A rental firm hires out robots to restaurants and functions. It wants a human-shaped robot that carries food from kitchen to table, greets the guest with a screen and a voice, and goes back alone. Units travel by van, change venue weekly and are knocked, leaned on and splashed with drink. The firm's own staff repair them on site with hand tools. The tray must come off for washing without tools. One person must be able to wheel a dead robot away, and an emergency stop must act without software.

Venues are laid with the firm's 30 mm magnetic guide tape, read from 20 to 30 mm above the floor, and with coded floor cards. Guests and chairs get in the way.

The maker is a small sheet-metal and plastics workshop. It can't lay up fibreglass, and all tooling must stay within €60,000.

| Need | Target or limit |
|---|---|
| Volume | 200 a year |
| Payload | 5 kg |
| Flat tray area | at least 300 × 220 mm, 850 to 1,100 mm above the floor |
| Height | 1,500 mm |
| Width and length | at most 620 × 850 mm |
| Turning round | within a 1.0 m aisle |
| Mass | at most 65 kg, for two people to lift |
| Speed | at least 0.6 m/s |
| Emergency stop, wet level tile | within 0.3 m |
| Floor | 8 mm sills, 1:12 ramps |
| Running time | 8 h at 48 W average, 24 V |
| Guest leaning on the tray's front edge | 150 N without tipping over |
| Works cost | at most €5,000 |

---

**What the brief asks of the machine**

Five kilograms is a light load, but it sits almost a metre up and well ahead of the body. I budget 55 kg for the robot, so 60 kg or 589 N loaded. Three cases size most of it:
- a 1:12 ramp, which pulls 589 × 0.083 = 49 N
- an 8 mm sill
- 150 N on the tray's front edge

**1. Six wheels that all stay on the floor**

The robot must turn on the spot, so two driven wheels steer it by their speed difference. With castors only behind them, the axle 64 mm ahead of the body's centre and the loaded centre of mass an estimated 22 mm ahead, it would tip at about 589 × (64 − 22) / 401 = 62 N on the tray's edge. It needs castors in front as well. Six wheels on a rigid plate would lift the tyres off at the foot of a ramp. Springs would press the tyres with a force that doesn't follow the payload.

Each driven wheel therefore shares a rocker with a front castor. The wheel is 46 mm behind the pivot, and the castor touches the floor 53 mm ahead of it when driving forward, so the tyre takes 53/99 of the pivot's load. I estimate 250 N on both tyres, loaded. An 8 mm sill tilts the rocker by 8/99, or 4.6°. With the body's own pitch that is about 5.5° wheel up and 3.9° wheel down, and the stops allow 6.5° and 4.5°.

**2. Drives and brakes**

Each wheel has a 60 W, 24 V gearmotor: 0.19 N m × 25 × 0.81 = 3.8 N m. On 125 mm tyres the pair pushes 122 N. A ramp with 5 % rolling resistance on carpet takes 49 + 29 = 78 N. At 120 rpm the wheels would run 0.79 m/s, and the drivers limit that to 0.7.

The axle has two 6201 bearings of its own, and the dished wheel puts the tyre's middle only 9 mm outside that of the outer one. A keyed sleeve with 0.2 mm of play on the axle's tail keeps side load off the gearhead.

Spring-applied brakes of 0.2 N m hold 2 × 0.2 × 25 / 0.0625 = 160 N with no power. The stop button breaks the current of both brakes and of the drives' relay. A pull knob at the back lifts the brakes through two Bowden cables, so a robot with flat batteries still rolls.

**3. Batteries as ballast**

Lithium cells would save weight but cost more. Two 12 V, 20 Ah lead-acid batteries hold 480 Wh at the 20-hour rate and about 440 Wh at 2 A; 8 h at 48 W uses 384 Wh, or 87 %. Their 13 kg stands behind the axle with its middle about 120 mm above the floor, against the tray's load. Two rubber feet under the chassis's nose, 14 mm above the floor, land when someone leans on the tray. The 8 mm chassis plate takes that load through two 13.4 mm strips beside the sensor's window: with all 739 N shared by both feet, 739 × 50 / 286 = 129 MPa, against 235. A lean at the tray's corner has to be worked out.

**4. A steel figure inside a thin skin**

Load-bearing shells would have to be thick and would crack at their screws in rental use. Instead, a 40 × 40 × 2 mm column carries a bolted yoke with shoulders and neck. A lean of 150 N plus the payload bends the column by 85 N m, which is 38 MPa at its cable holes.

Each arm hides a 21.3 × 2.6 mm tube. If one arm took the whole lean, its tube would see 87 N m / 639 mm³ = 136 MPa, against a yield of 235. An aluminium carrier joins both tubes under the tray. If one of its sides took the whole lean, 4 mm would see 192 MPa at the screw slots, about its yield. It is 6 mm thick, so it sees 192 × (4/6)² = 85, and about 43 with the lean shared. The plastic hands carry nothing.

At the shoulder a pilot centres the arm and one dowel clocks it. Three M6 screws, at 9 kN each and a friction of 0.15, hold 53 N m against the 43 N m of a shared lean. The dowel takes the rest if one arm is loaded alone.

**5. Shells for a small tooling budget**

Moulds for a skirt 900 mm tall would use up the tooling money, and fibreglass is ruled out. Vacuum-formed ABS halves need only cheap tools at 200 a year: 3.5 mm for the skirt, 3 mm for torso and head, 2.5 mm for the arms. Forming can't make ribs or bosses, so routed ABS strips back the seams. A 3 mm shadow gap at the waist hides the frame's tolerances.

**6. Seeing, and surviving a spill**

A laser scanner would cost more and need a slot round the skirt. With the route on tape, four ultrasonic heads in front and two behind should be enough to stop for standing people. The track sensors hang from brackets on 5 mm spacers, with their faces 25 mm above the floor; without the spacers they would stand at the lower limit of 20, and tyre wear would take them below it. A card reader sits between them.

Foam tape 4 mm thick behind the waist gap is squeezed to 2.7 mm by the skirt and 3.2 mm by the torso, to keep drink out. A bent aluminium hood covers the controller against what comes through the speaker's holes.

**7. Wiring that lets the shells come off**

Battery and motor leads stay in the base. One loom climbs the column to a plug at the waist, and a second goes on to screen, buttons, shoulder lamps and head. Sensors, speaker and hatch hang on loops, so each is unplugged while its shell stands off.

**Making**
- Laser-cut and bent S235: chassis, decks, rockers, castor bridges; welded where needed, tapped, then powder-coated.
- Turned: axles, couplings, bearing housings, hubs, pillars.
- Bent tube: arm cores, one shape for both sides.
- Vacuum-formed and routed ABS: shells, tray, waist ring.
- Injection-moulded: only the neck collar and ear caps, which need small tools.
- Rotationally moulded PVC: hands.
- Printed nylon: lamp rings, speaker mount, head socket.
- Bought: gearmotors, castors, batteries, drivers, sensors, screen.

**Assembly and service**
1. Build each rocker with its drive, wheel and castor on the bench; fit both to the chassis.
2. Strap in the batteries; add the wired deck, then the top deck with the column. Plug in the controller and slide its hood on.
3. Fit the waist ring, the skirt's front, then its back.
4. Bolt on the yoke; close the torso round it.
5. Bolt on the arms through the holes under the shoulder lamps.
6. Fit collar, head, hatch, carrier and tray.

Two knurled nuts free the tray. For an arm, staff take off tray and carrier, prise out and unplug the shoulder lamp and undo three screws. With the skirt off, a wheel slides off its axle after one screw, and the batteries come out backward after one tie rod.

**Check against the brief**
- Volume, 200 a year: the choice of tools rests on it; the workshop's capacity has to be worked out.
- Payload, 5 kg: met; even with the lean on one arm, its tube sees 136 MPa, against 235.
- Tray: met, about 348 × 253 mm flat (least 300 × 220), 976 mm up (850 to 1,100).
- Height: met, 1,500 mm.
- Width and length: met, about 555 × 743 mm (most 620 × 850).
- Turning: met, 876 mm swept by the tray's corners, in a 1.0 m aisle.
- Mass: 55 kg estimated; to be weighed.
- Speed: met, 0.7 m/s (least 0.6).
- Stop on wet tile: 250 × 0.3 / 60 = 1.25 m/s², so 0.20 m; to be tested. Down a wet ramp it needs about 0.6 m.
- Ramps: met on drive force; the tyres need a grip of 78 / 250 = 0.31, to be tested.
- Sills: to be tested. From a standstill the rear castors need about 150 N loaded and 180 N empty, more than the rated 122 but below the 243 peak, and a tyre grip of 0.6 to 0.9. Rolling at 0.7 m/s, it has 60 × 0.7² / 2 = 14.7 J. Halted there on wet tile, at a grip of 0.3, it sticks, so the controller must back off 100 mm for a run-up: 0.3 × 250 × 0.1 = 7.5 J, where lifting even the whole robot 8 mm takes 589 × 0.008 = 4.7 J.
- Running time: met with new batteries; ageing eats into it, so every three months staff time a full discharge at 48 W and replace a pair that lasts under 8 h, or 384 Wh.
- Lean: tipping over takes an estimated 280 to 350 N, depending on how the castors point; to be tested.
- Tape and cards: the track sensors stand at 25 mm, in the middle of the tape's range; reading is to be tested as the tyres wear.
- Guests and chairs: missed. The sensors can miss low objects, and there is no bumper; stopping for standing people is to be tested.
- Knocks: missed. About 50 N at shoulder height can already lift wheels.
- Tool-free tray, hand-tool repairs, stop without software: met by layout.
- Dead robot: the push isn't shown. Carpet takes 540 × 0.05 = 27 N and a ramp 45 N more; the gearmotors' drag has to be measured.
- Van travel: not shown. The frame needs handholds for lifting and pushing, and strapping points; vibration is to be tested.
- Greeting, and going back alone: the hardware is drawn; the software has to be written and tested.
- Spills: to be tested.
- Works cost and tooling: not costed; both must be before release, against €5,000 and €60,000. Formed shells, lead-acid batteries and ultrasonic sensing serve them.

Weak spots that can't stay as they are: a backward push of about 50 N at shoulder height can already lift wheels, and a hard shove topples the robot, because the foot is narrow for its height. The foot must grow within 620 × 850 mm and a turning circle of 1.0 m, with ballast towards 65 kg; the shove it then withstands has to be worked out, and braking, ramps and sills again. Even 65 kg, or 638 N, on a foot 620 mm wide tips sideways at no more than 638 × 310 / 1,100 = 180 N at the shoulder, so harder shoves stay open: the manual must warn of them, and the firm must say what shove the robot has to withstand. There is no contact bumper, and the sensors, 476 mm up, can miss low objects. Low sensors must see those, and a bumper round the hem must break the stop button's circuit; its give against 0.2 m of braking has to be worked out, then tested.

The wider foot, its ballast, the low sensors, the bumper, the handholds and the strapping points aren't in the model below yet; they must be drawn and tested before release.

design.py (build123d, millimetres) builds the pieces and their assembly, and ends with product, the parts list, where each made piece names the folder of its shop programs. Its other words: bodies: what moves as one, the first standing still; joins: how the copies of a body hold; joints: a tree, each at 0 in the pose drawn; holds_by: the pair that keeps a setting, or hand, or load; stops: copies that meet at the end of a range; couples: gears, screws, belts and cables; rolls: how it runs on the floor; cables: drawn only; order: each copy with the way it comes from, and how far; show: about six seconds of the product at work; along: threaded on before the wire is fixed; carries: the load of its use; yearly: how many are made in a year; spec: the ratings, loads, sizes and flows of such a product; drives: what moves each axis; tools: tool points with their payload. Part 1 of 4:

FILE: design.py
import math
from bisect import bisect
from functools import cache
from itertools import accumulate

from build123d import *


# ================================================================ sizes
CLEAR = {3: 3.4, 4: 4.5, 5: 5.5, 6: 6.6, 8: 9, 10: 11}  # clearance holes
PITCH = {3: 0.5, 4: 0.7, 5: 0.8, 6: 1, 8: 1.25, 10: 1.5}
TAP_DRILL = {3: 2.5, 4: 3.3, 5: 4.2, 6: 5, 8: 6.8}
LEAD_IN, DRAFT, ROOT_R = 0.5, 0.7, 1
COUNTERSINK = 6.9  # for M3
RIVET_D, RIVET_L, RIVET_NECK = 5, 9, 4  # blind rivet nut M3
UP = (Align.CENTER, Align.CENTER, Align.MIN)
DOWN = (Align.CENTER, Align.CENTER, Align.MAX)


def corners(x, y):
    return [(x, y), (-x, y), (-x, -y), (x, -y)]


def both_sides(x, y):
    return [(x, y), (-x, y)]


def ring_of(r, count, first=0):
    return [(r * math.cos(a), r * math.sin(a)) for a in (math.radians(first + 360 * k / count) for k in range(count))]


WALL, SKIRT_WALL, SEAM, BOND = 3, 3.5, 0.09, 0.18  # walls, half the seam's bond line, and the bond line of laps
PAINT_T = 0.06  # what bears on a painted face stands off by its coat
OVERRUN = 0.3  # radians by which a shell's room runs on past its seam
HEM_Z, WAIST_Z, NECK_Z = 35, 945, 1190
SKIRT_LOFT_TO, TORSO_LOFT_FROM = 966, 914  # both run on past the waist, and are trimmed there
WAIST_GAP = 3  # a shadow gap over the waist ring takes up the frame's tolerances and the shells' growth
# Sections: height, half width, half depth, fullness (2 is an ellipse). The back mirrors the front
BODY = [(8, 275, 275, 2), (42, 277, 277, 2), (75, 274, 274, 2), (112, 262, 262, 2), (180, 220, 222, 2), (265, 165, 170, 2.1),
        (350, 131, 135, 2.2), (400, 126, 126, 2.2), (460, 138, 127, 2.3), (535, 158, 134, 2.3), (630, 171, 139, 2.3),
        (730, 157, 127, 2.3), (800, 131, 110, 2.4), (866, 111, 97, 2.5), (905, 111, 94, 2.7), (940, 122, 96, 2.9),
        (970, 134, 100, 3.2), (1030, 151, 107, 3.7), (1095, 157, 108, 4), (1140, 157, 101, 4), (1164, 155, 83, 4),
        (1178, 147, 59, 4), (1186, 128, 34, 3.5), (NECK_Z, 80, 7, 3)]
PAD_DRAFT, PAD_EDGE = 6, 7
CHEST_Y, CHEST_Z, CHEST_PAD = -126, 1089, (210, 146, 14, 55)  # width, height, corner, depth
BACK_Y, BACK_Z, BACK_PAD = 113, 1085, (120, 136, 22, 32)  # button pad
SONAR_Z, SONAR_ANGLES, SONAR_HOLE = 476, (-150, -110, -70, -30), 22
REAR_SONAR_ANGLES = (70, 110)  # they watch the way when it backs off a table
GRILLE_Z, GRILLE_RINGS, GRILLE_HOLE = 872, ((23, 6), (46, 12)), 3
GRILLE = [(0, 0), *(p for r, count in GRILLE_RINGS for p in ring_of(r, count, 90))]
LAMP_Z, LAMP_AHEAD, LEAD_HOLE = 132, 5, 6
LAMP_CLIPS_Z, CABLE_CLIP, CLIP_EYE, CLIP_RISE = (152, 194, 236), (12, 12, 8), 3, 5  # they hold each lamp's lead on the skirt, away from the tyre
SKIRT_LAMP, SHOULDER_LAMP = (80, 52, 11, 11), (52, 32, 3, 7)  # ring, lens, ring height, lens height
LAMP_SEAT, SNAP_COLLAR, SNAP_WALL, SNAP_ROOT, BARB_Z, BARB_W, LAMP_RELIEF = 5, 41.5, 1.1, -1, -9.5, 8, 0.6
TONGUE_W, SNAP_SLIT, SLIT_END = 12, 1, -1.5  # each barb springs on a tongue between two slits
HATCH_Z, HATCH_W, HATCH_H, OPENING = 285, 166, 126, (140, 84, 16)  # service hatch and the opening under it
HATCH_SCREWS = [(232, 69), (232, 111), (338, 61), (338, 119)]  # height, and angle round the body
VENTS, VENT_HOLE = [(z, angle) for z in (300, 308, 316) for angle in range(78, 103, 4)], 4
SWITCH_Z, SWITCH_ANGLE, SWITCH_HOLE, SWITCH_L, SWITCH_RISE, SWITCH_GRIP = 272, 13, 19.5, 24, 0.1, 3.5  # main switch and charge socket
RELEASE_Z, RELEASE_L, RELEASE_STROKE, RELEASE_ROD, RELEASE_GRIP, RELEASE_WIRES = 620, 52, 20, 8, 3.9, both_sides(3, 0)  # the knob that lifts the brakes by hand
RIB_T, RIB_W, RIB_FROM, RIB_TO, RIB_GAP = 8, 10, 52, 874, 4
BLOCK_Z, BLOCK_W, BLOCK_ANGLE, BLOCK_SCREW = 886, 14, 12, 6  # height, width, and angles from the seam
LUG_R, LUG_W, LUG_T, LUG_HOLE, LUG_ANGLES = 259, 44, 12, 6, (21, 90, 159, 218, 270, 322)
LUG_FLANGE, LUG_FLANGE_T, LUG_PLAY_HOLE = 11, 1, 7  # the insert's flange bears on the chassis, so its screw can't draw it out
FLANGE_Z, RING_H, RING_PLAY, RING_SCREWS, RING_VENTS = 928, 28, 2.7, both_sides(52, 0), corners(82, 18)  # waist ring
RING_Z = FLANGE_Z + PAINT_T
SEAL_Z, SEAL_W, SEAL_T = 934, 20, 4
WAIST_PLUG_Y, WAIST_PLUG_HOLE, WAIST_PLUG_UP, WAIST_PLUG_DOWN = 62, 20, 26, 24
SPEAKER_Y, SPEAKER_BORE, SPEAKER_SCREWS = -76, 98, ring_of(58, 4, 45)
SCREEN_Z, SCREEN_W, SCREEN_H, SCREEN_T = 1094, 198, 132, 14
GLASS_W, GLASS_H, DISPLAY_W, DISPLAY_H = 172, 112, 154, 86
VESA = corners(37.5, 37.5)  # VESA 75
SCREEN_PORT, SCREEN_PORT_Z = 24, 1040
STOP_Z, STOP_HOLE, START_Z = 1112, 22.5, 1046  # IEC 60947-5-1 panel hole

# ---- head
HEAD_Z, HEAD_R, HEAD_LONG, HEAD_TILT = 1356, 129, 143, 19
VISOR_FROM, VISOR_LAP, VISOR_T = 47, 10, 2.5
HEAD_GAP = 0.25  # the dry seam between the head's halves
WINDOW = [(0, 14), (45, 15), (72, 10), (84, -15), (84, -50), (74, -83), (48, -100), (0, -106)]  # one side, in the head's plane
LENS_T, LENS_W, LENS_FROM, LENS_TO = 2, 190, -122, 30
EAR_D, EAR_TIP_D, EAR_FROM, EAR_X = 91, 56, 118, 142
EAR_SCREW_X, EAR_BOSS = EAR_X - 2, 9  # in a dimple
COLLAR_D, COLLAR_Z, COLLAR_H, NECK_SCREW_Z = 99, 1170, 70, 1202
COLLAR_BORE, COLLAR_WEB, WEB_T = 40.3, 1208, 1.8
COLLAR_PLAY, COLLAR_HOLE = 1.2, 7  # the head stands on the neck tube alone; the collar floats under it and round its screw
SLEEVE_D, SLEEVE_Z, SOCKET_TOP, SOCKET_SCREW_X, SADDLE_D = 40, 1193, 1257, 22, 66
FACE_Y, FACE_Z, FACE_W, FACE_H, FACE_R, FACE_HOLES = -76, 1349, 172, 164, 55, corners(24, 74)
EYE_X, EYE_Z, EYE_STEP, EYE_RISE = 39, 1383, 6.4, 6
MOUTH_Z, MOUTH_STEP, MOUTH_RISE = 1306, 5.6, 2.5
FACE_PLUG = (0, -6)
BOARD_T, STANDOFF = 1.6, 8
FACE_BRACKET_W, FACE_BRACKET_BACK, FACE_BRACKET_TOP = 66, 22, 1432
TIE_Y, TIE_Z, TIE_LEAN = -77, 1191, 22
TIE_WING = [(4, 6, 4), (18, 13, 6), (34, 20, 8), (50, 24, 6), (57, 21, 2)]  # distance out, half height, half thickness

# ---- arms and tray
SHOULDER_X, SHOULDER_Y, SHOULDER_Z = 171, 7, 1100
ARM_YAW, ARM_LEAN, FOREARM_RISE = 8, 2, 21
CROWN, UPPER_ARM, ELBOW_R, FOREARM = 62, 268, 52, 236
ARM_WALL = 2.5
# Sections: distance from the shoulder axis, half thickness, depth outside and inside the seam, fullness inside
ARM = [(0, 45, 52, 10, 8), (60, 43, 48, 13, 6), (130, 38, 42, 18, 3.5), (200, 36, 38, 26, 2.4), (250, 38, 37, 32, 2),
       (300, 36, 34, 34, 2), (370, 31, 30, 30, 2), (430, 26, 26, 26, 2), (480, 25, 25, 25, 2)]
CORE_D, CORE_WALL, CORE_OUT, CORE_FROM, CORE_IN_HAND = 21.3, 2.6, 6, 45, 85  # half-inch pipe to EN 10220
FORMER_AT, FORMER_T, ARM_RIB, ROUTED_R = 165, 8, 6, 3.5
# Sections: distance from the wrist, height of the middle, half depth, shift outward, half width, fullness
HAND = [(0, 0, 25.4, 0, 25.4, 2, 0), (25, 1.5, 30, 1, 34, 2, 0), (57, 3, 30, 5, 44, 2.2, 0), (88, 0, 21.5, 8, 48, 2.8, 0.3),
        (112, -4, 16, 1.5, 40, 3.6, 1.6), (140, -13, 13, 0, 37, 4.2, 2.6), (172, -25, 12, 0, 34, 3.6, 2.2)]
FINGERTIP, CUFF_L = 14, 14
TRAY_W, TRAY_D, TRAY_H, TRAY_R, TRAY_Y, TRAY_Z = 410, 315, 24, 38, -308, 972
TRAY_T, TRAY_RIM, TRAY_DRAFT, TRAY_BEND = 3.5, 12, 32, 3
CARRIER_T, CARRIER_RAIL, CARRIER_BAR, CARRIER_SLOT = 6, (48, 170), 44, 6
TRAY_PAD_H, TRAY_PAD_AT, TRAY_STUD_X, TRAY_STUD_BASE, TRAY_STUD_L = 3, (12, 75), 55, 25, 16
PALM_T, PALM_H, PALM_L, PALM_TONGUE, PALM_TAPS_AT, PALM_SPACER = 10, 18.6, 44, (15, 12.4), (9, 34), (10, 5)
CARRIER_Z = TRAY_Z - TRAY_PAD_H - CARRIER_T
PALM_Z = CARRIER_Z - 0.3

# ---- chassis, all of it
THIN, SHEET, PLATE, THICK, HEAVY = 2, 3, 4, 6, 8  # steel thicknesses
CHASSIS_D, CHASSIS_Z = 536, 27
CHASSIS_TOP = CHASSIS_Z + HEAVY
# The castors stand as far out as they can swivel within the hem: the front pair on the swing arms, the rear pair under bridges on the chassis
FRONT_CASTOR, REAR_CASTOR = (116, -183), (148, 158)
CASTORS = [*both_sides(*FRONT_CASTOR), *both_sides(*REAR_CASTOR)]
CASTOR_WELL, CASTOR_H, CASTOR_WHEEL, CASTOR_TREAD, CASTOR_TRAIL, CASTOR_STEM = 114, 84, 63, 25, 20, 25
RACE_Z = CASTOR_H - 8
BRIDGE_SPAN, BRIDGE_W, TAB_W, TAB_H = 128, 40, 20, 7.5
TIP_FEET, TIP_FOOT_D, TIP_FOOT_H, TIP_FOOT_STUD = both_sides(56, -240), 25, 13, 10  # they clear a sill, and land when someone leans on the tray
# The batteries lie behind the axle, against the tray's load, and slide out backward
BATTERY, BATTERY_X, BATTERY_Y, TIE_ROD_X, TIE_ROD_L, BATTERY_LIP = (181, 77, 167), 43.5, 77, 93, 190, 11
TERMINAL, POLE, POLE_RECESS, BOOT = (78, -26), (12, 8, 12), (26, 26, 14), (20, 18, 16)
MAIN_FUSE, MAIN_FUSE_AT = (18, 32, 22), (-72, -42)  # under the deck, next to the plus pole
TRACK_Y, TRACK_WINDOW, TRACK_SCREWS, SENSOR_SCREW_X, SENSOR_LEAD_X = 208, (92, 36), [(0, -27), (0, 27)], 36, 20
TRACK_SPACER = (10, 5)  # under the brackets, so that worn tyres don't take the sensors too near the tape
READER_SCREW_X, READER_T, READER_LEAD = 34, 12, (-8, -26)
PILLAR_FLATS, LOWER_PILLARS, LOWER_PILLAR, UPPER_PILLARS, UPPER_PILLAR = 16, [*both_sides(110, 100), *both_sides(-92, -114)], 190, corners(78, 78), 130
DECK, DECK_R, TOP_DECK, TOP_DECK_R = (290, 270), 50, 184, 20
DECK_Z = CHASSIS_TOP + LOWER_PILLAR
DECK_TOP = DECK_Z + SHEET
TOP_DECK_Z = DECK_TOP + UPPER_PILLAR
WAY, BOWDEN_WAY = 30, (118, -78)
DECK_WAYS = [*both_sides(20, -30), (0, 17), *both_sides(*BOWDEN_WAY)]  # cable holes
HATCH_PLUG, HATCH_PLUG_Y, PEG_HOLE = (34, 32, 14), 118, 6.5
CONTROLLER, CONTROLLER_R, CONTROLLER_Y, CONTROLLER_HOLES = (120, 80), 3, -88, corners(55, 35)
HOOD_W, HOOD_H, HOOD_FROM, HOOD_TO, HOOD_CHEEK_TO, HOOD_RELIEF, HOOD_LIP = 132, 54, -134, -42, -72, 5, 12  # over the controller
HOOD_FOOT, HOOD_FOOT_W, HOOD_SCREWS = 16, 14, both_sides(76, -122)
SOCKET_STEP, SOCKET_ROW = 17, 28
SOCKETS = {**{name: ((k - 2.5) * SOCKET_STEP, SOCKET_ROW) for k, name in enumerate(["right driver", "reader", "front track", "rear track", "supply", "left driver"])},
           **{name: (x, -SOCKET_ROW) for name, x in (("relay", -44), ("right brake", -33.5), ("left brake", -23), ("yoke", -3.5), ("lamps", 17), ("charger", 28), ("column bus", 41))},
           "release": (-48, 8)}
DRIVER_X, DRIVER, CONVERTER_AT, CONVERTER = 112, (60, 96, 25), (44, 17), (50, 40, 22)
EAR, EAR_T = 9, 2  # mounting ears of the bought modules
RAIL_Y, RAIL_Z, RAIL_L, RAIL_SCREW_X, RAIL_FOOT = 54, DECK_TOP + UPPER_PILLAR / 2, 124, 54, 26  # top-hat rail to EN 60715
RAIL_DEPTH, DEVICE_H = 7.5, 85  # modular devices to DIN 43880
DEVICES = {"relay": (18, 12), "terminals": (36, 2), "breaker": (18, 18), "fuse": (18, 16), "diode": (12, 2)}  # width and nose

# ---- wheel drive, along the axle from the middle of the swing arm, all of it
WHEEL_D, WHEEL_W, TRACK, TREAD = 125, 36, 420, 6
# Each swing arm is a rocker with its wheel behind the pivot and a front castor ahead of it. All six wheels bear without springs, the tyres take
# two fifths of the loaded robot's weight, and what braking moves onto the pivots makes up for what the brakes' torque takes off the tyres
AXLE_Y, AXLE_Z, SWING_X = -64, WHEEL_D / 2, 139
PIVOT_X, PIVOT_Y, PIVOT_Z = 152, -110, 60
SWING_DOWN, SWING_UP = 4.5, 6.5
SWING_OUTLINE = [(-96, 10), (-56, -19), (-33, -19), (-14, -25), (14, -25), (30, -21), (44, -12), (44, 8), (32, 42), (-32, 42), (-96, 36)]
SHELF_NOSE, SHELF_TAIL, SHELF_EAR, SHELF_R = -min(SWING_OUTLINE)[0], 66, 13, 20  # ahead of the axle; beside the arm; round the castor's stem
MOTOR, MOTOR_OFFSET, MOTOR_PILOT, MOTOR_SHAFT = 60, 10, 24, 10  # 60 mm gearhead face, four M4 on a 70 circle
GEARHEAD_L, MOTOR_L, BRAKE_D, BRAKE_L, ENCODER_D, ENCODER_L, MOTOR_TAIL = 36, 52, 47, 32, 42, 12, 16
LEVER_X, LEVER_R, LEVER_T, LEVER_HUB, LEVER_TURN, CABLE_STOP = 24, 42, 3, 40, 28, 26  # each brake's hand release, and the stop for its cable's sheath above it
MOTOR_SCREWS = [(x, y + MOTOR_OFFSET) for x, y in ring_of(35, 4, 45)]
BEARING_BORE, BEARING_D, BEARING_W, SPACER_D, SPACER_L = 12, 32, 10, 18, 9  # 6201
BEARING_Z = [38, 38 + BEARING_W + SPACER_L]
CIRCLIP_Z, CIRCLIP_GROOVE, CIRCLIP_W = BEARING_Z[1] + BEARING_W, 33.7, 1.3  # DIN 472
HOUSING_D, HOUSING_BORE, HOUSING_RELIEF, HOUSING_END, HOUSING_SCREWS, HOUSING_COUNTERSINK = 48, 21, 27, 71, ring_of(19, 4), 9.2
WEB_Z, WHEEL_Z, HUB_DISH = CIRCLIP_Z + SPACER_L, TRACK / 2 - SWING_X - WHEEL_W / 2, 92
AXLE_FROM, AXLE_COLLAR_Z, AXLE_COLLAR, AXLE_END = 19, 35, 16, WHEEL_Z + WHEEL_W - 0.5
COUPLING_D, COUPLING_Z, COUPLING_L = 20, 1, 33
SMALL_KEY, WHEEL_KEY = (3, 12, 1.8, 1.4), (4, 10, 2.5, 1.8)  # DIN 6885 A: width, length, depth in the shaft and in the hub
MOTOR_KEY_Z, AXLE_KEY_Z, WHEEL_KEY_Z = 10, 27, 82
PIVOT_D, PIVOT_BORE, PIVOT_L, PIN_D, PIN_L, PIN_GROOVE = 20, 12, 40, 10, 70, (8, 1.1)
# The clevis is milled from bar, all four faces of its cheeks in one set-up: 0.4 of end play for the swing arm, and 0.6 for the pin between its clips
CLEVIS_SPAN, CLEVIS_CHEEK, CLEVIS_L, CLEVIS_W, CLEVIS_H, CLEVIS_BASE, CLEVIS_SCREW_Y = 42.4, 10, 65, 25, 35, 6, 7
POST_Y, STOP_PLATE_W, STOP_PLATE_FROM, STOP_PLATE_TO, STOP_PLATE_HOLE, STOP_PLATE_SLOT = 60, 34, 32, 80, 12, 2  # behind the axle
POST_D, POST_HEAD, POST_HEAD_T, POST_KEY, BUMPER_D, BUMPER_H = 10, 27, 13, 6, 28, 13
STOP_REACH = AXLE_Y + POST_Y - PIVOT_Y + BUMPER_D / 2
STOP_PLATE_Z = round(CHASSIS_TOP + BUMPER_H + STOP_REACH * math.tan(math.radians(SWING_DOWN)), 1)
POST_L = round(STOP_PLATE_Z + THICK + STOP_REACH * math.tan(math.radians(SWING_UP)) + BUMPER_H - CHASSIS_TOP, 1)

# ---- column and yoke, all of it
TUBE, TUBE_WALL, TUBE_R = 40, 2, 3
FOOT, FOOT_SCREWS, FLANGE, FLANGE_SCREWS = 120, corners(45, 45), 84, corners(31, 31)
FOOT_Z = TOP_DECK_Z + PLATE
COLUMN_Z, POST_Z = FOOT_Z + HEAVY, FLANGE_Z + HEAVY
COLUMN_L, YOKE_POST_L = FLANGE_Z - HEAVY - COLUMN_Z, SHOULDER_Z - TUBE / 2 - POST_Z
SIDE_WAY, BAR_WAY, HUB_WAY_Z, WAIST_WAY_Z, YOKE_WAY_Z = 20, 24, 640, 860, 1002
MODULE, SONAR_HUB_Z, RADIO_Z, AMPLIFIER_Z = (32, 56, 16), 560, 730, 780
BAR_L, STUB_D, STUB_END, STUB_SPIGOT, STUB_PILOT, STUB_BORE, STUB_HOLE = 280, 40, 175, 8, 14, 8, 42
ARM_SCREWS, ARM_PLATE_D, ARM_PLATE_L, CORE_Y = ring_of(13, 3, 90), 44, 76, 6.2
ARM_DOWEL, DOWEL_D, DOWEL_L, DOWEL_IN, DOWEL_SLOT_L = (0, -14), 5, 12, 8, 7  # ISO 2338
NECK_D, NECK_WALL, NECK_TOP = 30, 5, 1250
CHEST_PLATE, CHEST_SLOT = (96, 100), 2


# ================================================================ sculpted surfaces
def fair(rows, knots):
    """A natural cubic spline through the rows, as a function of the knots' measure."""
    steps = [b - a for a, b in zip(knots, knots[1:])]
    columns = []
    for values in zip(*rows):
        rates = [(b - a) / h for a, b, h in zip(values, values[1:], steps)]
        bends = [0.0] * len(rows)
        for _ in range(40):
            for k in range(1, len(steps)):
                bends[k] = (6 * (rates[k] - rates[k - 1]) - steps[k - 1] * bends[k - 1] - steps[k] * bends[k + 1]) / (2 * (steps[k - 1] + steps[k]))
        columns.append((values, bends))

    @cache
    def row(s):
        k = min(max(bisect(knots, s) - 1, 0), len(steps) - 1)
        t = (s - knots[k]) / steps[k]
        return [(1 - t) * v[k] + t * v[k + 1] - steps[k] ** 2 / 6 * t * (1 - t) * ((2 - t) * m[k] + (1 + t) * m[k + 1]) for v, m in columns]

    return row


def pillow(q, fullness):
    """The depth of a half section, from 0 at its seam (q = 0) to 1 at its crown (q = 1)."""
    return math.copysign(math.sqrt(1 - max(1 - q * q, 0) ** (fullness / 2)), q)


def normal(surface, s, angle):
    return (surface(s, angle + 1e-3) - surface(s, angle - 1e-3)).cross(surface(s + 1e-3, angle) - surface(s - 1e-3, angle)).normalized()


def half_section(surface, s, side, inset, overrun=0.0, flat=False, spokes=18):
    """The curve across one half of a surface, moved inward by inset along the normals."""
    step = (math.pi + 2 * overrun) / 48
    fine = [min(side, 0) * math.pi - overrun + k * step for k in range(49)]
    ring = [surface(s, a) for a in fine]
    run = [0, *accumulate((b - a).length for a, b in zip(ring, ring[1:]))]
    spots = [(min(bisect(run, r := run[-1] * k / spokes) - 1, 47), r) for k in range(spokes + 1)]
    angles = [fine[i] + step * (r - run[i]) / (run[i + 1] - run[i]) for i, r in spots]
    points = [surface(s, a) - normal(surface, s, a) * inset if inset else surface(s, a) for a in angles]
    if flat:
        axis = (ring[24] - ring[0]).cross(ring[48] - ring[0]).normalized()
        level = sum(p.dot(axis) for p in points) / len(points)
        points = [p + axis * (level - p.dot(axis)) for p in points]
    return Edge.make_spline(points, parameters=list(range(spokes + 1)))


def half_sections(surface, stations, side, inset, overrun=0.0):
    return [half_section(surface, s, side, inset, overrun, s in (stations[0], stations[-1])) for s in stations]


def half_solid(surface, stations, side, inset, overrun=0.0):
    return Solid.make_loft([Wire([arc, Edge.make_line(arc @ 1, arc @ 0)]) for arc in half_sections(surface, stations, side, inset, overrun)])


def spread(first, last, count):
    return [first + (last - first) * k / count for k in range(count + 1)]


BODY_KNOTS = [0, *accumulate(math.dist(a[:3], b[:3]) for a, b in zip(BODY, BODY[1:]))]
body_row = fair(BODY, BODY_KNOTS)


def body_surface(side):
    """Skirt and torso, in front of (-1) or behind (1) the side seams."""
    def surface(s, angle):
        z, wide, deep, fullness = body_row(s)
        return Vector(wide * math.cos(angle), side * SEAM + deep * pillow(math.sin(angle), fullness), z)

    return surface


@cache
def station(z):
    low, high = 0, BODY_KNOTS[-1]
    for _ in range(30):
        middle = (low + high) / 2
        low, high = (middle, high) if body_row(middle)[0] < z else (low, middle)
    return low


def on_body(z, degrees, inset=0.0):
    """The point at that height and angle round the body, inset below its skin, and the outward normal there."""
    surface, angle, aim = body_surface(1 if degrees % 360 < 180 else -1), math.radians(degrees), z
    for _ in range(4):
        s = station(aim)
        out = normal(surface, s, angle)
        aim = z + out.Z * inset
    return surface(s, angle) - out * inset, out


def seat_on_body(z, degrees, lift=0.0):
    point, out = on_body(z, degrees)
    return Plane(point + out * lift, x_dir=Vector(0, 0, 1).cross(out), z_dir=out)


SKIRT_STATIONS = spread(0, station(SKIRT_LOFT_TO), 36)
TORSO_STATIONS = spread(station(TORSO_LOFT_FROM), BODY_KNOTS[-1], 36)


@cache
def skirt_solid(side, inset, overrun=0.0):
    return half_solid(body_surface(side), SKIRT_STATIONS, side, inset, overrun)


def pad(side, inset):
    """The flat raised pad on the chest (-1) or the back (1)."""
    y, z, (wide, high, corner, deep) = (CHEST_Y, CHEST_Z, CHEST_PAD) if side < 0 else (BACK_Y, BACK_Z, BACK_PAD)
    plane = Plane((0, y, z), x_dir=(-side, 0, 0), z_dir=(0, side, 0))
    less = inset * math.tan(math.radians(45 - PAD_DRAFT / 2))
    with BuildPart() as boss:
        with BuildSketch(plane.offset(-inset)):
            RectangleRounded(wide - 2 * less, high - 2 * less, corner - less)
        extrude(amount=-deep, taper=-PAD_DRAFT)
        fillet(boss.faces().sort_by(Axis(plane.origin, plane.z_dir))[-1].edges(), PAD_EDGE - inset)
    return boss.part


def torso_solid(side, inset, overrun=0.0):
    with BuildPart() as body:
        add(half_solid(body_surface(side), TORSO_STATIONS, side, inset, overrun))
        add(pad(side, inset))
    return body.part


def rod(d, start, way, length):
    return Solid.make_cylinder(d / 2, length, Plane(start, z_dir=way))


def turned(*profile):
    """A piece revolved about z from its (diameter, z) corners."""
    with BuildPart() as piece:
        with BuildSketch(Plane.XZ):
            Polygon(*((d / 2, z) for d, z in profile), align=None)
        revolve(axis=Axis.Z)
    return piece.part


def countersinks(holes):
    """The cones at the mouths of such holes."""
    return [turned((0, -1), (COUNTERSINK + 2, -1), (0, COUNTERSINK / 2)).moved(Location(Plane(start, z_dir=way))) for _, start, way, _ in holes]


def bores(holes):
    """The solids of holes given as (diameter, start, way, depth)."""
    return [rod(*hole) for hole in holes]


# ================================================================ skirt
SONAR_SEATS = [seat_on_body(SONAR_Z, angle, 0.2) for angle in SONAR_ANGLES + REAR_SONAR_ANGLES]
SONAR_HOLES = [(SONAR_HOLE, p.origin + p.z_dir * 2, -p.z_dir, 14) for p in SONAR_SEATS]
REAR_SONAR_HOLES = SONAR_HOLES[len(SONAR_ANGLES):]
LAMP_SEATS = [seat_on_body(LAMP_Z, angle) for angle in (-LAMP_AHEAD, 180 + LAMP_AHEAD)]
SEAM_SEATS = [seat_on_body(BLOCK_Z, angle) for angle in (BLOCK_SCREW, 180 - BLOCK_SCREW)]
SKIRT_HOLES = [*SONAR_HOLES[:len(SONAR_ANGLES)],
               *((GRILLE_HOLE, (x, -112, GRILLE_Z + z), (0, 1, 0), 32) for x, z in GRILLE),
               *((LEAD_HOLE, p.origin + p.z_dir * 2, -p.z_dir, 10) for p in LAMP_SEATS)]
SEAM_HOLES = [(CLEAR[3], p.origin, -p.z_dir, 5) for p in SEAM_SEATS]
RELEASE_SEAT = seat_on_body(RELEASE_Z, 90, PAINT_T)
HATCH_PLANE = Plane((0, 60, HATCH_Z), x_dir=(-1, 0, 0), z_dir=(0, 1, 0))


def skirt_half(side):
    with BuildPart() as shell:
        add(skirt_solid(side, 0))
        split(bisect_by=Plane.XY.offset(HEM_Z))
        split(bisect_by=Plane.XY.offset(WAIST_Z - WAIST_GAP), keep=Keep.BOTTOM)
        add(skirt_solid(side, SKIRT_WALL, OVERRUN), mode=Mode.SUBTRACT)
    return shell.part


def make_skirt_front():
    with BuildPart() as shell:
        add(skirt_half(-1))
        add(bores(SKIRT_HOLES), mode=Mode.SUBTRACT)
    return shell.part


HATCH_SEATS = [seat_on_body(z, angle, BOND + WALL) for z, angle in HATCH_SCREWS]
SWITCH_SEATS = [seat_on_body(SWITCH_Z, 90 + way * SWITCH_ANGLE, BOND + WALL) for way in (-1, 1)]


def square_to(seats, d, depth):
    """Holes square to the skin, from just above their seats."""
    return [(d, seat.origin + seat.z_dir, -seat.z_dir, depth + 1) for seat in seats]


INSERT_HOLES = square_to(HATCH_SEATS, 5, 9)
RELEASE_HOLES = square_to([RELEASE_SEAT], SWITCH_HOLE, 6)
HATCH_HOLES = [*square_to(HATCH_SEATS, CLEAR[4], 5), *square_to(SWITCH_SEATS, SWITCH_HOLE, 6),
               *square_to([seat_on_body(z, angle, BOND + WALL) for z, angle in VENTS], VENT_HOLE, 5)]


def make_skirt_back():
    with BuildPart() as shell:
        add(skirt_half(1))
        with BuildSketch(HATCH_PLANE):
            RectangleRounded(*OPENING)
        extrude(amount=200, mode=Mode.SUBTRACT)
        add(bores(INSERT_HOLES + SEAM_HOLES + REAR_SONAR_HOLES + RELEASE_HOLES) + countersinks(SEAM_HOLES), mode=Mode.SUBTRACT)
    return shell.part


def make_hatch():  # carries the main switch and the charge socket, and vents the batteries
    with BuildPart() as hatch:
        with BuildSketch(HATCH_PLANE):
            Rectangle(HATCH_W, HATCH_H)
        extrude(amount=200)
        add(skirt_solid(1, -BOND - WALL), mode=Mode.INTERSECT)
        add(skirt_solid(1, -BOND, OVERRUN), mode=Mode.SUBTRACT)
        add(bores(HATCH_HOLES), mode=Mode.SUBTRACT)
    return hatch.part


def lap_rib(outer, inner, thickness, run_on=None):
    """A flat strip between two curves, which backs a seam; with run_on, it goes on level to that x."""
    ends = [(run_on, edge[-1][1]) for edge in (outer, inner)] if run_on else []
    with BuildPart() as rib:
        with BuildSketch():
            with BuildLine():
                Spline(outer)
                Polyline(outer[-1], *ends, inner[-1])
                Spline(inner[::-1])
                Line(inner[0], outer[0])
            make_face()
        extrude(amount=thickness)
    return rib.part


def side_rib(low, high, wall, count):
    outer, inner = ([(p.X, p.Z) for p, _ in (on_body(z, 0, inset) for z in spread(low, high, count))] for inset in (wall + BOND, wall + RIB_W))
    return lap_rib(outer, inner, RIB_T)


def make_seam_rib():  # bonded into the skirt's front; the back half laps over it
    return side_rib(RIB_FROM, RIB_TO, SKIRT_WALL, 24)


BLOCK_HOLES = [(4, SEAM_SEATS[0].origin - SEAM_SEATS[0].z_dir * SKIRT_WALL - Vector(0, 0, BLOCK_Z), -SEAM_SEATS[0].z_dir, BLOCK_W + 1)]


def make_seam_block():  # bonded into the skirt's front at the waist; the back half screws to it
    edge = [(p.X, p.Y) for p, _ in (on_body(BLOCK_Z, angle, SKIRT_WALL + BOND) for angle in spread(-BLOCK_ANGLE, BLOCK_ANGLE, 7))]
    inner = edge[3][0] - BLOCK_W
    with BuildPart() as block:
        with BuildSketch():
            with BuildLine():
                Spline(edge)
                Polyline(edge[-1], (inner, edge[-1][1]), (inner, edge[0][1]), edge[0])
            make_face()
        extrude(amount=LUG_T / 2, both=True)
        add(bores(BLOCK_HOLES), mode=Mode.SUBTRACT)
    return block.part


LUG_Z = CHASSIS_TOP + LUG_FLANGE_T
LUG_REACH = round(on_body(LUG_Z, 0, SKIRT_WALL + SEAM)[0].X, 2)


def make_skirt_lug():
    with BuildPart() as lug:
        with BuildSketch():
            with Locations((LUG_R, 0)):
                Rectangle(2 * (LUG_REACH + 1 - LUG_R), LUG_W)
            Circle(LUG_REACH, mode=Mode.INTERSECT)
            with Locations((LUG_R, 0)):
                Circle(LUG_HOLE / 2, mode=Mode.SUBTRACT)
        extrude(amount=LUG_T)
    return lug.part


def waist_cone(inset, low, high):
    """The room between two heights, inset below the waist ring's outside."""
    levels = [[Vector(p.X, p.Y, z) for p, _ in (on_body(z, a, SKIRT_WALL + RING_PLAY + inset) for a in range(3, 360, 6))] for z in spread(low, high, 4)]
    return Solid.make_loft([Wire([Edge.make_spline(points, periodic=True, parameters=list(range(61)))]) for points in levels])


def waist_dish(inset, top):
    """The room within the body's skin above the waist ring's floor, with a rounded edge."""
    with BuildPart() as dish:
        add(waist_cone(inset, RING_Z + inset, top))
        fillet(dish.faces().sort_by(Axis.Z)[0].edges(), 2 * WALL - inset)
    return dish.part


RING_OPENING = (FLANGE + 0.8, FLANGE + 0.8, 8.4)
RING_HOLES = [(d, (x, y, RING_Z + WALL), (0, 0, -1), WALL) for d, spots in ((14, RING_VENTS), (CLEAR[4], RING_SCREWS), (WAIST_PLUG_HOLE, [(0, WAIST_PLUG_Y)])) for x, y in spots]


def make_waist_ring():  # screwed to the column; through its seal it centres skirt and torso
    with BuildPart() as ring:
        add(waist_dish(0, RING_Z + RING_H))
        add(waist_dish(WALL, RING_Z + RING_H + 1), mode=Mode.SUBTRACT)
        with BuildSketch(Plane.XY.offset(RING_Z)):
            RectangleRounded(*RING_OPENING)
        extrude(amount=WALL, mode=Mode.SUBTRACT)
        add(bores(RING_HOLES), mode=Mode.SUBTRACT)
    return ring.part


def make_waist_seal():  # drawn before it is squeezed
    with BuildPart() as seal:
        add(waist_cone(-SEAL_T, SEAL_Z, SEAL_Z + SEAL_W))
        add(waist_cone(0, SEAL_Z - 1, SEAL_Z + SEAL_W + 1), mode=Mode.SUBTRACT)
    return seal.part


def make_speaker_mount():
    with BuildPart() as mount:
        with BuildSketch(Plane((0, SPEAKER_Y, GRILLE_Z), x_dir=(1, 0, 0), z_dir=(0, -1, 0))):
            Circle(SPEAKER_BORE / 2 + 4)
            with Locations(SPEAKER_SCREWS):
                Circle(7)
            Circle(SPEAKER_BORE / 2, mode=Mode.SUBTRACT)
        extrude(amount=40)
        add(skirt_solid(-1, SKIRT_WALL + BOND, OVERRUN), mode=Mode.INTERSECT)
        add(bores((4, (x, SPEAKER_Y, GRILLE_Z + z), (0, -1, 0), 7.5) for x, z in SPEAKER_SCREWS), mode=Mode.SUBTRACT)
    return mount.part


def lamp_ring(sizes, below):
    """A ring with a rounded crown and a seat for its lamp, before its foot is fitted to the skin."""
    across, lens, high, _ = sizes
    with BuildPart() as ring:
        with BuildSketch(Plane.XZ):
            with BuildLine():
                Polyline((across / 2, -below), (0, -below), (0, high), (lens / 2 + 2, high))
                Spline((lens / 2 + 2, high), (across / 2, -below), tangents=((1, 0), (0.1, -1)))
            make_face()
        revolve(axis=Axis.Z)
        with Locations((0, 0, high - LAMP_SEAT)):
            Cylinder(lens / 2 + BOND, 2 * LAMP_SEAT, align=UP, mode=Mode.SUBTRACT)
        Cylinder(lens / 2 - 6, 60, mode=Mode.SUBTRACT)
    return ring.part


def make_skirt_lamp_ring():
    seam = [(p.X, p.Z) for p, _ in (on_body(z, 0, -LAMP_RELIEF) for z in spread(LAMP_Z - 50, LAMP_Z + 50, 8))]
    with BuildPart() as way:  # along which the skirt's back half slides out from under the ring
        with BuildSketch(Plane.XZ.offset(1)):
            with BuildLine():
                Spline(seam)
                Polyline(seam[-1], (0, seam[-1][1]), (0, seam[0][1]), seam[0])
            make_face()
        extrude(amount=-30)
    relief = LAMP_SEATS[0].to_local_coords(way.part)
    with BuildPart() as ring:
        add(lamp_ring(SKIRT_LAMP, 7))
        add([LAMP_SEATS[0].to_local_coords(skirt_solid(-1, -BOND, OVERRUN)), relief, relief.mirror(Plane.YZ)], mode=Mode.SUBTRACT)
    return ring.part


# ================================================================ torso
TORSO_SEAM_HOLES = [*((STUB_HOLE, (side * 162, 0, SHOULDER_Z), (-side, 0, 0), 16) for side in (1, -1)), (NECK_D + 2, (0, 0, NECK_Z + 2), (0, 0, -1), 12)]
TORSO_FRONT_HOLES = [*TORSO_SEAM_HOLES, (SCREEN_PORT, (0, CHEST_Y, SCREEN_PORT_Z), (0, 1, 0), 12),
                     *((CLEAR[4], (x, CHEST_Y, SCREEN_Z + z), (0, 1, 0), 6) for x, z in VESA)]
TORSO_BACK_HOLES = [*TORSO_SEAM_HOLES, (STOP_HOLE, (0, BACK_Y, STOP_Z), (0, -1, 0), 12), (SWITCH_HOLE, (0, BACK_Y, START_Z), (0, -1, 0), 12),
                    *((CLEAR[4], (x, BACK_Y, SCREEN_Z + z), (0, -1, 0), 6) for x, z in VESA)]


def torso_half(side, holes):
    with BuildPart() as shell:
        add(torso_solid(side, 0))
        split(bisect_by=Plane.XY.offset(WAIST_Z + SEAM))
        add(torso_solid(side, WALL, OVERRUN), mode=Mode.SUBTRACT)
        add(bores(holes), mode=Mode.SUBTRACT)
    return shell.part


def make_torso_front():
    return torso_half(-1, TORSO_FRONT_HOLES)


def make_torso_back():
    return torso_half(1, TORSO_BACK_HOLES)


def make_torso_rib():  # bonded into the torso's front under the arm; the back half laps over it
    return side_rib(RING_Z + RING_H + RIB_GAP, SHOULDER_Z - TUBE / 2 - RIB_GAP, WALL, 6)


def make_shoulder_rib():  # the same over the shoulder, up to the neck
    surface, stations = body_surface(1), spread(station(SHOULDER_Z + TUBE / 2 + RIB_GAP), BODY_KNOTS[-1] - 1, 20)
    outer, inner = ([(p.X, p.Z) for p in (surface(s, 0) - normal(surface, s, 0) * inset for s in stations)] for inset in (WALL + BOND + 0.1, WALL + RIB_W))
    return lap_rib(outer, inner, RIB_T, run_on=NECK_D / 2 + RIB_GAP)


# ================================================================ head: y runs along its long axis, z toward the face
HEAD = Location((0, 0, HEAD_Z), (90 - HEAD_TILT, 0, 0))


@cache
def head_solid(inset):
    with BuildPart() as egg:
        with BuildSketch(Plane.YZ):
            Ellipse(HEAD_LONG - inset, HEAD_R - inset)
            split(bisect_by=Plane.XY.rotated((90, 0, 0)))
        revolve(axis=Axis.Y)
    return egg.part.rotate(Axis.Y, 90)


def head_shell(outer, inner, low, high):
    with BuildPart() as shell:
        add(head_solid(outer))
        add(Solid.make_box(400, 400, high - low, Plane((-200, -200, low))), mode=Mode.INTERSECT)
        add(head_solid(inner), mode=Mode.SUBTRACT)
    return shell.part


UPRIGHT_IN_HEAD = Plane(HEAD.inverse())
EAR_NOTCHES = [(CLEAR[3], (side * (HEAD_R + 1), 0, 0), (-side, 0, 0), WALL + 2) for side in (1, -1)]
HEAD_HOLES = [(SLEEVE_D + 1, UPRIGHT_IN_HEAD.from_local_coords((0, 0, NECK_Z + 20)), UPRIGHT_IN_HEAD.z_dir, 24), *EAR_NOTCHES]
HEAD_RIB_HOLES = [(4, (side * (HEAD_R - WALL), 0, RIB_T / 2), (-side, 0, 0), 11) for side in (1, -1)]


def make_head_back():
    with BuildPart() as shell:
        add(head_shell(0, WALL, -200, -SEAM))
        add(bores(HEAD_HOLES), mode=Mode.SUBTRACT)
    return shell.part


def make_head_band():
    with BuildPart() as shell:
        add(head_shell(0, WALL, HEAD_GAP, VISOR_FROM + VISOR_LAP))
        add(bores(EAR_NOTCHES), mode=Mode.SUBTRACT)
    return shell.part


def window_outline():
    side = Edge.make_spline([Vector(p) for p in WINDOW], tangents=[Vector(1, 0), Vector(-1, 0)])
    return Wire([side, side.mirror(Plane.YZ)])


def make_visor():
    with BuildPart() as visor:
        add(head_shell(-BOND - VISOR_T, -BOND, VISOR_FROM, 200))
        extrude(Face(window_outline()), amount=200, dir=(0, 0, 1), mode=Mode.SUBTRACT)
    return visor.part


def make_face_lens():
    with BuildPart() as lens:
        add(head_shell(0, LENS_T, VISOR_FROM + VISOR_LAP + 2 * SEAM, 200))
        add(Solid.make_box(LENS_W, LENS_TO - LENS_FROM, 200, Plane((-LENS_W / 2, LENS_FROM, 0))), mode=Mode.INTERSECT)
    return lens.part


def make_head_rib():  # bonded into the head's back; the band laps over it
    with BuildPart() as rib:
        with BuildSketch():
            Ellipse(HEAD_R - WALL - BOND, HEAD_LONG - WALL - BOND)
            Ellipse(HEAD_R - WALL - 10, HEAD_LONG - WALL - 10, mode=Mode.SUBTRACT)
        extrude(amount=RIB_T)
        add(bores(HEAD_RIB_HOLES), mode=Mode.SUBTRACT)
    return rib.part


def ear_solid(inset):
    base, tip = EAR_D / 2, EAR_TIP_D / 2
    side = [(EAR_SCREW_X, tip - 11), (EAR_X, tip - 8), (EAR_X, tip), (EAR_FROM + 8, base - 0.3), (EAR_FROM - 8, base)]
    with BuildPart() as ear:
        with BuildSketch() as profile:
            Polygon(*side, *((x, -y) for x, y in side[::-1]), align=None)
            fillet([v for v in profile.vertices() if (v.X, abs(v.Y)) in side[:4]], 5)
            if inset:
                offset(amount=-inset, kind=Kind.INTERSECTION)
            split(bisect_by=Plane.XZ, keep=Keep.BOTTOM)
        revolve(axis=Axis.X)
    return ear.part


def head_seat(play=BOND):
    return head_solid(-play).rotate(Axis.Y, 90)


def ear_room():
    """The hollow under an ear cap, round the boss that its screw clamps onto the head's seam."""
    boss = turned((0, HEAD_R + PAINT_T), (EAR_BOSS, HEAD_R + PAINT_T), (EAR_BOSS + 0.4, EAR_X), (0, EAR_X))
    with BuildPart() as room:
        add(ear_solid(WALL))
        add(boss.rotate(Axis.Y, 90), mode=Mode.SUBTRACT)
        fillet([e for e in room.edges(Select.LAST).filter_by(GeomType.CIRCLE) if e.arc_center.X > HEAD_R + 1], ROOT_R)
        add(head_seat())
        add(turned((0, HEAD_R - 1), (CLEAR[3] + 0.3, HEAD_R - 1), (CLEAR[3], EAR_SCREW_X), (0, EAR_SCREW_X)).rotate(Axis.Y, 90))
    return room.part


def make_ear_cap():  # cups both halves of the head; with both caps off, the head's front lifts away
    with BuildPart() as ear:
        add(ear_solid(0))
        add(ear_room(), mode=Mode.SUBTRACT)
    return ear.part


def collar_outside():
    """The collar before its underside is cored: a drafted drum, cupped for the head."""
    with BuildPart() as drum:
        with BuildSketch(Plane.XY.offset(COLLAR_Z)):
            Circle(COLLAR_D / 2)
        extrude(amount=COLLAR_H, taper=DRAFT)
        with BuildSketch(Plane.XY.offset(COLLAR_WEB + WEB_T)):
            Circle(COLLAR_D / 2 - WALL - 1)
        extrude(amount=COLLAR_H, taper=-DRAFT, mode=Mode.SUBTRACT)
        fillet(drum.faces().filter_by(Plane.XY).sort_by(Axis.Z)[1].edges(), ROOT_R)
        add(head_seat(COLLAR_PLAY).moved(HEAD), mode=Mode.SUBTRACT)
    return drum.part


def collar_room():
    """The saddle of the shoulders, with the cores that rise from it into the collar."""
    ridge = [on_body(z, 90, -BOND)[0] for z in (1172, 1178, 1183, 1187, 1189.5)]
    saddle = [*((p.Y, p.Z) for p in ridge), (0, NECK_Z + BOND), *((-p.Y, p.Z) for p in ridge[::-1])]
    with BuildPart() as room:
        with BuildSketch(Plane.XY.offset(COLLAR_WEB)):
            Circle(COLLAR_D / 2 - WALL - 0.5)
            Circle(COLLAR_BORE / 2 + WEB_T, mode=Mode.SUBTRACT)
            with Locations(both_sides(5.5, 0)):  # ribs beside the neck screw
                Rectangle(WEB_T, COLLAR_D, align=(Align.CENTER, Align.MAX), mode=Mode.SUBTRACT)
        extrude(amount=COLLAR_Z - COLLAR_WEB, taper=-DRAFT)
        fillet(room.edges().filter_by_position(Axis.Z, COLLAR_Z + 1, COLLAR_WEB + 1), ROOT_R)
        with BuildSketch(Plane.XY.offset(COLLAR_WEB + 2 * WALL)):
            Circle(COLLAR_BORE / 2)
        extrude(amount=COLLAR_Z - COLLAR_WEB, taper=-DRAFT)
        with BuildSketch(Plane.YZ):
            with BuildLine():
                Spline(saddle)
                Polyline(saddle[-1], (saddle[-1][0], COLLAR_Z - 20), (saddle[0][0], COLLAR_Z - 20), saddle[0])
            make_face()
        extrude(amount=COLLAR_D, both=True)
    return room.part


NECK_SCREW_Y = round((NECK_SCREW_Z - COLLAR_Z) * math.tan(math.radians(DRAFT)) - COLLAR_D / 2 - 0.05, 1)
COLLAR_HOLES = [(COLLAR_HOLE, (0, -COLLAR_D / 2, NECK_SCREW_Z), (0, 1, 0), COLLAR_D / 2 - 16)]


def make_neck_collar():
    with BuildPart() as collar:
        add(collar_outside())
        add(collar_room(), mode=Mode.SUBTRACT)
        add(bores(COLLAR_HOLES), mode=Mode.SUBTRACT)
    return collar.part


def make_head_socket():  # bonded into the head; it slips over the neck tube
    with BuildPart() as socket:
        with Locations((0, 0, NECK_Z + 15)):
            Cylinder(SADDLE_D / 2, 33, align=UP)
        add(head_solid(WALL + BOND).moved(HEAD), mode=Mode.INTERSECT)
        with Locations((0, 0, SLEEVE_Z)):
            Cylinder(SLEEVE_D / 2, SOCKET_TOP - SLEEVE_Z, align=UP)
        with BuildSketch(Plane.XY.offset(SOCKET_TOP)):
            SlotCenterToCenter(2 * SOCKET_SCREW_X, 14)
        extrude(amount=-12)
        chamfer(socket.faces().sort_by(Axis.Z)[0].edges(), 1)
        add(bores([(NECK_D + 0.4, (0, 0, NECK_TOP), (0, 0, -1), 80), (NECK_D - 2 * NECK_WALL, (0, 0, NECK_TOP), (0, 0, 1), 20),
                   (CLEAR[5], (0, 0, NECK_SCREW_Z), (0, -1, 0), 30),
                   *((5, (x, 0, SOCKET_TOP), (0, 0, -1), 10) for x in (SOCKET_SCREW_X, -SOCKET_SCREW_X))]), mode=Mode.SUBTRACT)
    return socket.part


def bent(points, thickness, width, plane):
    """A strip bent along the points of its outer face, with an inside radius of one thickness; the metal lies to their left."""
    with BuildPart() as strip:
        with BuildSketch(plane):
            with BuildLine():
                FilletPolyline(*points, radius=2 * thickness)
                ways = [(Vector(b) - Vector(a)).normalized() for a, b in zip(points, points[1:])]
                left = [Vector(-w.Y, w.X) * thickness for w in ways]
                inner = [Vector(p) + shift for p, shift in zip(points, [left[0], *(a + b for a, b in zip(left, left[1:])), left[-1]])]
                FilletPolyline(*inner, radius=thickness)
                Line(points[0], inner[0])
                Line(points[-1], inner[-1])
            make_face()
        extrude(amount=width / 2, both=True)
    return strip.part


FACE_BRACKET_Y = FACE_Y + BOARD_T + STANDOFF
FACE_BRACKET_HOLES = [(CLEAR[3], (x, FACE_BRACKET_Y, FACE_Z - SOCKET_TOP + z), (0, 1, 0), THIN) for x, z in FACE_HOLES]

def make_face_bracket():
    with BuildPart() as bracket:
        add(bent([(FACE_BRACKET_Y, FACE_BRACKET_TOP - SOCKET_TOP), (FACE_BRACKET_Y, 0), (FACE_BRACKET_BACK, 0)], THIN, FACE_BRACKET_W, Plane.YZ))
        add(bores([(WAY, (0, 0, 0), (0, 0, 1), THIN), (WAY, (FACE_PLUG[0], FACE_BRACKET_Y, FACE_Z - SOCKET_TOP + FACE_PLUG[1]), (0, 1, 0), THIN),
                   *((CLEAR[4], (x, 0, 0), (0, 0, 1), THIN) for x in (SOCKET_SCREW_X, -SOCKET_SCREW_X)), *FACE_BRACKET_HOLES]), mode=Mode.SUBTRACT)
    return bracket.part


def bare_board(wide, high, corner, holes):
    with BuildPart() as board:
        with BuildSketch():
            RectangleRounded(wide, high, corner)
            with Locations(holes):
                Circle(1.6, mode=Mode.SUBTRACT)
        extrude(amount=BOARD_T)
    return board.part


EYE_LEDS = [(side * EYE_X + (k - 3.5) * EYE_STEP, EYE_Z - FACE_Z - (abs(k - 3.5) - 0.5) * EYE_RISE) for side in (-1, 1) for k in range(8)]
MOUTH_LEDS = [((k - 3.5) * MOUTH_STEP, MOUTH_Z - FACE_Z + (abs(k - 3.5) - 0.5) * MOUTH_RISE) for k in range(8)]


def make_face_board():
    return bare_board(FACE_W, FACE_H, FACE_R, FACE_HOLES)


def make_controller():
    return bare_board(*CONTROLLER, CONTROLLER_R, CONTROLLER_HOLES)


# ================================================================ arms: x runs along the forearm and z outward; the origin is at the shoulder
ELBOW_TURN = math.radians(90 + FOREARM_RISE)
ELBOW_FROM = UPPER_ARM - ELBOW_R * math.tan(ELBOW_TURN / 2)
WRIST = ELBOW_FROM + ELBOW_R * ELBOW_TURN + FOREARM - (UPPER_ARM - ELBOW_FROM)
arm_row = fair([r[1:] for r in ARM], [r[0] for r in ARM])
ARM_STATIONS = [*spread(-1.42 * CROWN, -0.9 * CROWN, 5)[:-1], *spread(-0.9 * CROWN, WRIST + 16, 42)]


def shoulder_place(side):
    """The left (1) or right (-1) shoulder: y up the upper arm, z outward."""
    return Location((side * SHOULDER_X, SHOULDER_Y, SHOULDER_Z)) * Rot(0, 0, -side * ARM_YAW) * Rot(0, -side * ARM_LEAN, 0) * outward(side)


def outward(side):
    return Location(Plane((0, 0, 0), x_dir=(0, side, 0), z_dir=(side, 0, 0)))


def arm_place(side):
    return shoulder_place(side) * Rot(0, 0, -side * FOREARM_RISE)


@cache
def arm_line(s):
    """The right arm's centre line, s from the shoulder axis: its point, the way ahead and the way across in the seam."""
    def ways(turn):
        return Vector(math.cos(turn - ELBOW_TURN), math.sin(turn - ELBOW_TURN)), Vector(-math.sin(turn - ELBOW_TURN), math.cos(turn - ELBOW_TURN))

    turn = min(max((s - ELBOW_FROM) / ELBOW_R, 0), ELBOW_TURN)
    (down, front), (ahead, across) = ways(0), ways(turn)
    return down * ELBOW_FROM + (front - across) * ELBOW_R + ahead * (s - ELBOW_FROM - turn * ELBOW_R), ahead, across


def arm_surface(side):
    """The right arm's outer (1) or inner (-1) half; above the shoulder axis it closes in a dome."""
    def surface(s, angle):
        dome = min(s, 0) / CROWN
        thick, outside, inside, fullness = arm_row(max(s, 0))
        point, _, across = arm_line(CROWN * math.sin(dome) if s < 0 else s)
        q = math.sin(angle) * math.cos(dome)
        u = thick * math.cos(angle) * math.cos(dome)
        return Vector(point.X + across.X * u, point.Y + across.Y * u, side * SEAM + (outside * q if side > 0 else inside * pillow(q, fullness)))

    return surface


@cache
def arm_solid(side, inset, overrun=0.0):
    return half_solid(arm_surface(side), ARM_STATIONS, side, inset, overrun)


BAR_IN_ARM = Plane(arm_place(-1).inverse() * Pos(0, 0, SHOULDER_Z))
ARM_HOLES = {1: [(STUB_HOLE, (0, 0, 56), (0, 0, -1), 20)], -1: [(STUB_HOLE, BAR_IN_ARM.origin - BAR_IN_ARM.x_dir * 152, -BAR_IN_ARM.x_dir, 22)]}


@cache
def arm_half(side):
    with BuildPart() as shell:
        add(arm_solid(side, 0))
        split(bisect_by=Plane.YZ.offset(arm_line(WRIST)[0].X), keep=Keep.BOTTOM)
        add(arm_solid(side, ARM_WALL, OVERRUN), mode=Mode.SUBTRACT)
        add(bores(ARM_HOLES[side]), mode=Mode.SUBTRACT)
    return shell.part


def mirrored(shape):
    with BuildPart() as other:
        add(shape)
        mirror(about=Plane.YZ, mode=Mode.REPLACE)
    return other.part


def mirrored_holes(holes):
    return [(d, *(Vector(-Vector(v).X, Vector(v).Y, Vector(v).Z) for v in (start, way)), depth) for d, start, way, depth in holes]


def make_right_arm_outer():
    return arm_half(1)


def make_right_arm_inner():
    return arm_half(-1)


def make_left_arm_outer():
    return mirrored(arm_half(1))


def make_left_arm_inner():
    return mirrored(arm_half(-1))


SHOULDER_LAMP_Z = ARM[0][2]


def snap_collar():
    """A thin collar with two barbs, each on a tongue of its own."""
    bore, tip = SNAP_COLLAR - 2 * SNAP_WALL, BARB_Z - 3
    with BuildPart() as collar:
        add(turned((bore, SNAP_ROOT), (SNAP_COLLAR, SNAP_ROOT), (SNAP_COLLAR, tip + 0.3), (SNAP_COLLAR - 0.6, tip), (bore, tip)))
        barbs = turned((bore + 1, BARB_Z), (STUB_HOLE + 1.2, BARB_Z), (SNAP_COLLAR - 0.6, tip), (bore + 1, tip))
        add(barbs & Solid.make_box(60, BARB_W, 30, Plane((-30, -BARB_W / 2, -20))))
        with BuildSketch(Plane.YZ):
            with Locations(both_sides((TONGUE_W + SNAP_SLIT) / 2, tip)):
                SlotOverall(2 * (SLIT_END - tip), SNAP_SLIT, rotation=90)
        extrude(amount=SNAP_COLLAR, both=True, mode=Mode.SUBTRACT)
    return collar.part


def make_shoulder_lamp_ring():
    with BuildPart() as ring:
        add(lamp_ring(SHOULDER_LAMP, 8))
        add(arm_solid(1, -BOND).rotate(Axis.Z, FOREARM_RISE).translate((0, 0, -SHOULDER_LAMP_Z)), mode=Mode.SUBTRACT)
        with BuildSketch(Plane.XY.offset(SHOULDER_LAMP[2] - LAMP_SEAT)):  # the lamp's seat reaches into the arm's access hole
            Circle(SNAP_COLLAR / 2)
            Circle(SHOULDER_LAMP[1] / 2 + BOND, mode=Mode.SUBTRACT)
        extrude(amount=3)
        with BuildSketch(Plane.XY.offset(SHOULDER_LAMP[2] - LAMP_SEAT)):
            Circle(SNAP_COLLAR / 2)
            Circle(SHOULDER_LAMP[1] / 2 - 6, mode=Mode.SUBTRACT)
        extrude(amount=-3)
        # a thin collar stands in a groove; its two barbs snap behind the arm's wall, and it prises out to bare the shoulder screws
        bore = SNAP_COLLAR - 2 * SNAP_WALL
        add(turned((bore - 2, SNAP_ROOT), (SNAP_COLLAR + 1.6, SNAP_ROOT), (SNAP_COLLAR + 1.6, BARB_Z), (bore - 2, BARB_Z)), mode=Mode.SUBTRACT)
        add(snap_collar())
    return ring.part


def make_arm_core():
    top, knee, tip = arm_line(CORE_FROM), arm_line(0)[1] * UPPER_ARM, arm_line(WRIST + CORE_IN_HAND)[0]
    with BuildPart() as core:
        with BuildLine() as path:
            FilletPolyline(top[0], knee, tip, radius=ELBOW_R)
        with BuildSketch(Plane(top[0], z_dir=top[1])):
            Circle(CORE_D / 2)
            Circle(CORE_D / 2 - CORE_WALL, mode=Mode.SUBTRACT)
        sweep(path=path.line)
    return core.part


DOWEL_SEAT, DOWEL_SLOT_W = DOWEL_D - 0.02, DOWEL_D + 0.04


def arm_plate_blank():
    with BuildPart() as plate:
        with BuildSketch():
            Circle(ARM_PLATE_D / 2)
            with Locations((CORE_Y / 2, 0)):
                Rectangle(ARM_PLATE_D - CORE_Y, ARM_PLATE_L, align=(Align.CENTER, Align.MAX))
            with Locations((CORE_Y, -CORE_FROM + 0.3)):
                Rectangle(CORE_D + 0.4, ARM_PLATE_L, align=(Align.CENTER, Align.MAX), mode=Mode.SUBTRACT)
        extrude(amount=HEAVY / 2, both=True)
    return plate.part


def make_arm_plate():
    # The stub's pilot enters first and centres it; one dowel then clocks it, in a slot that points at the pilot, and three screws draw it tight.
    # The jig in which it is welded into the core's top takes it by the same bore and slot
    with BuildPart() as plate:
        add(arm_plate_blank())
        with BuildSketch():
            Circle(STUB_PILOT / 2)
            with Locations(ARM_DOWEL):
                SlotOverall(DOWEL_SLOT_L, DOWEL_SLOT_W, rotation=90)
        extrude(amount=HEAVY / 2, both=True, mode=Mode.SUBTRACT)
        chamfer([edge for face in plate.faces().filter_by(Plane.XY) for wire in face.inner_wires() for edge in wire.edges()], LEAD_IN)
        with Locations(ARM_SCREWS):
            Cylinder(CLEAR[6] / 2, HEAVY, mode=Mode.SUBTRACT)
    return plate.part


def arm_seam(s, angle, less):
    """A point of the arm's seam, less inside the line on which the edges of the rib meet the walls."""
    thick, _, inside, fullness = arm_row(max(s, 0))
    across = thick + (CROWN - thick) * math.sin(min(s, 0) / CROWN) ** 2
    r = inside ** 2 * fullness / 2 / across - ARM_WALL
    inset = ARM_WALL + BOND + r - math.sqrt(r * r - (ARM_RIB / 2) ** 2) + less
    p = arm_surface(1)(s, angle) - normal(arm_surface(1), s, angle) * inset
    return p.X, p.Y


def make_arm_rib():  # bonded into the arm's inner half, all round its seam; the outer half is bonded over it
    stations = [*spread(ARM_STATIONS[0] + 6, 0, 7)[:-1], *spread(0, WRIST - CUFF_L - RIB_GAP, 44)]
    outer, inner = ([arm_seam(s, 0, less) for s in stations[::-1]] + [arm_seam(s, math.pi, less) for s in stations] for less in (0, ARM_RIB))
    return lap_rib(outer, inner, ARM_RIB)
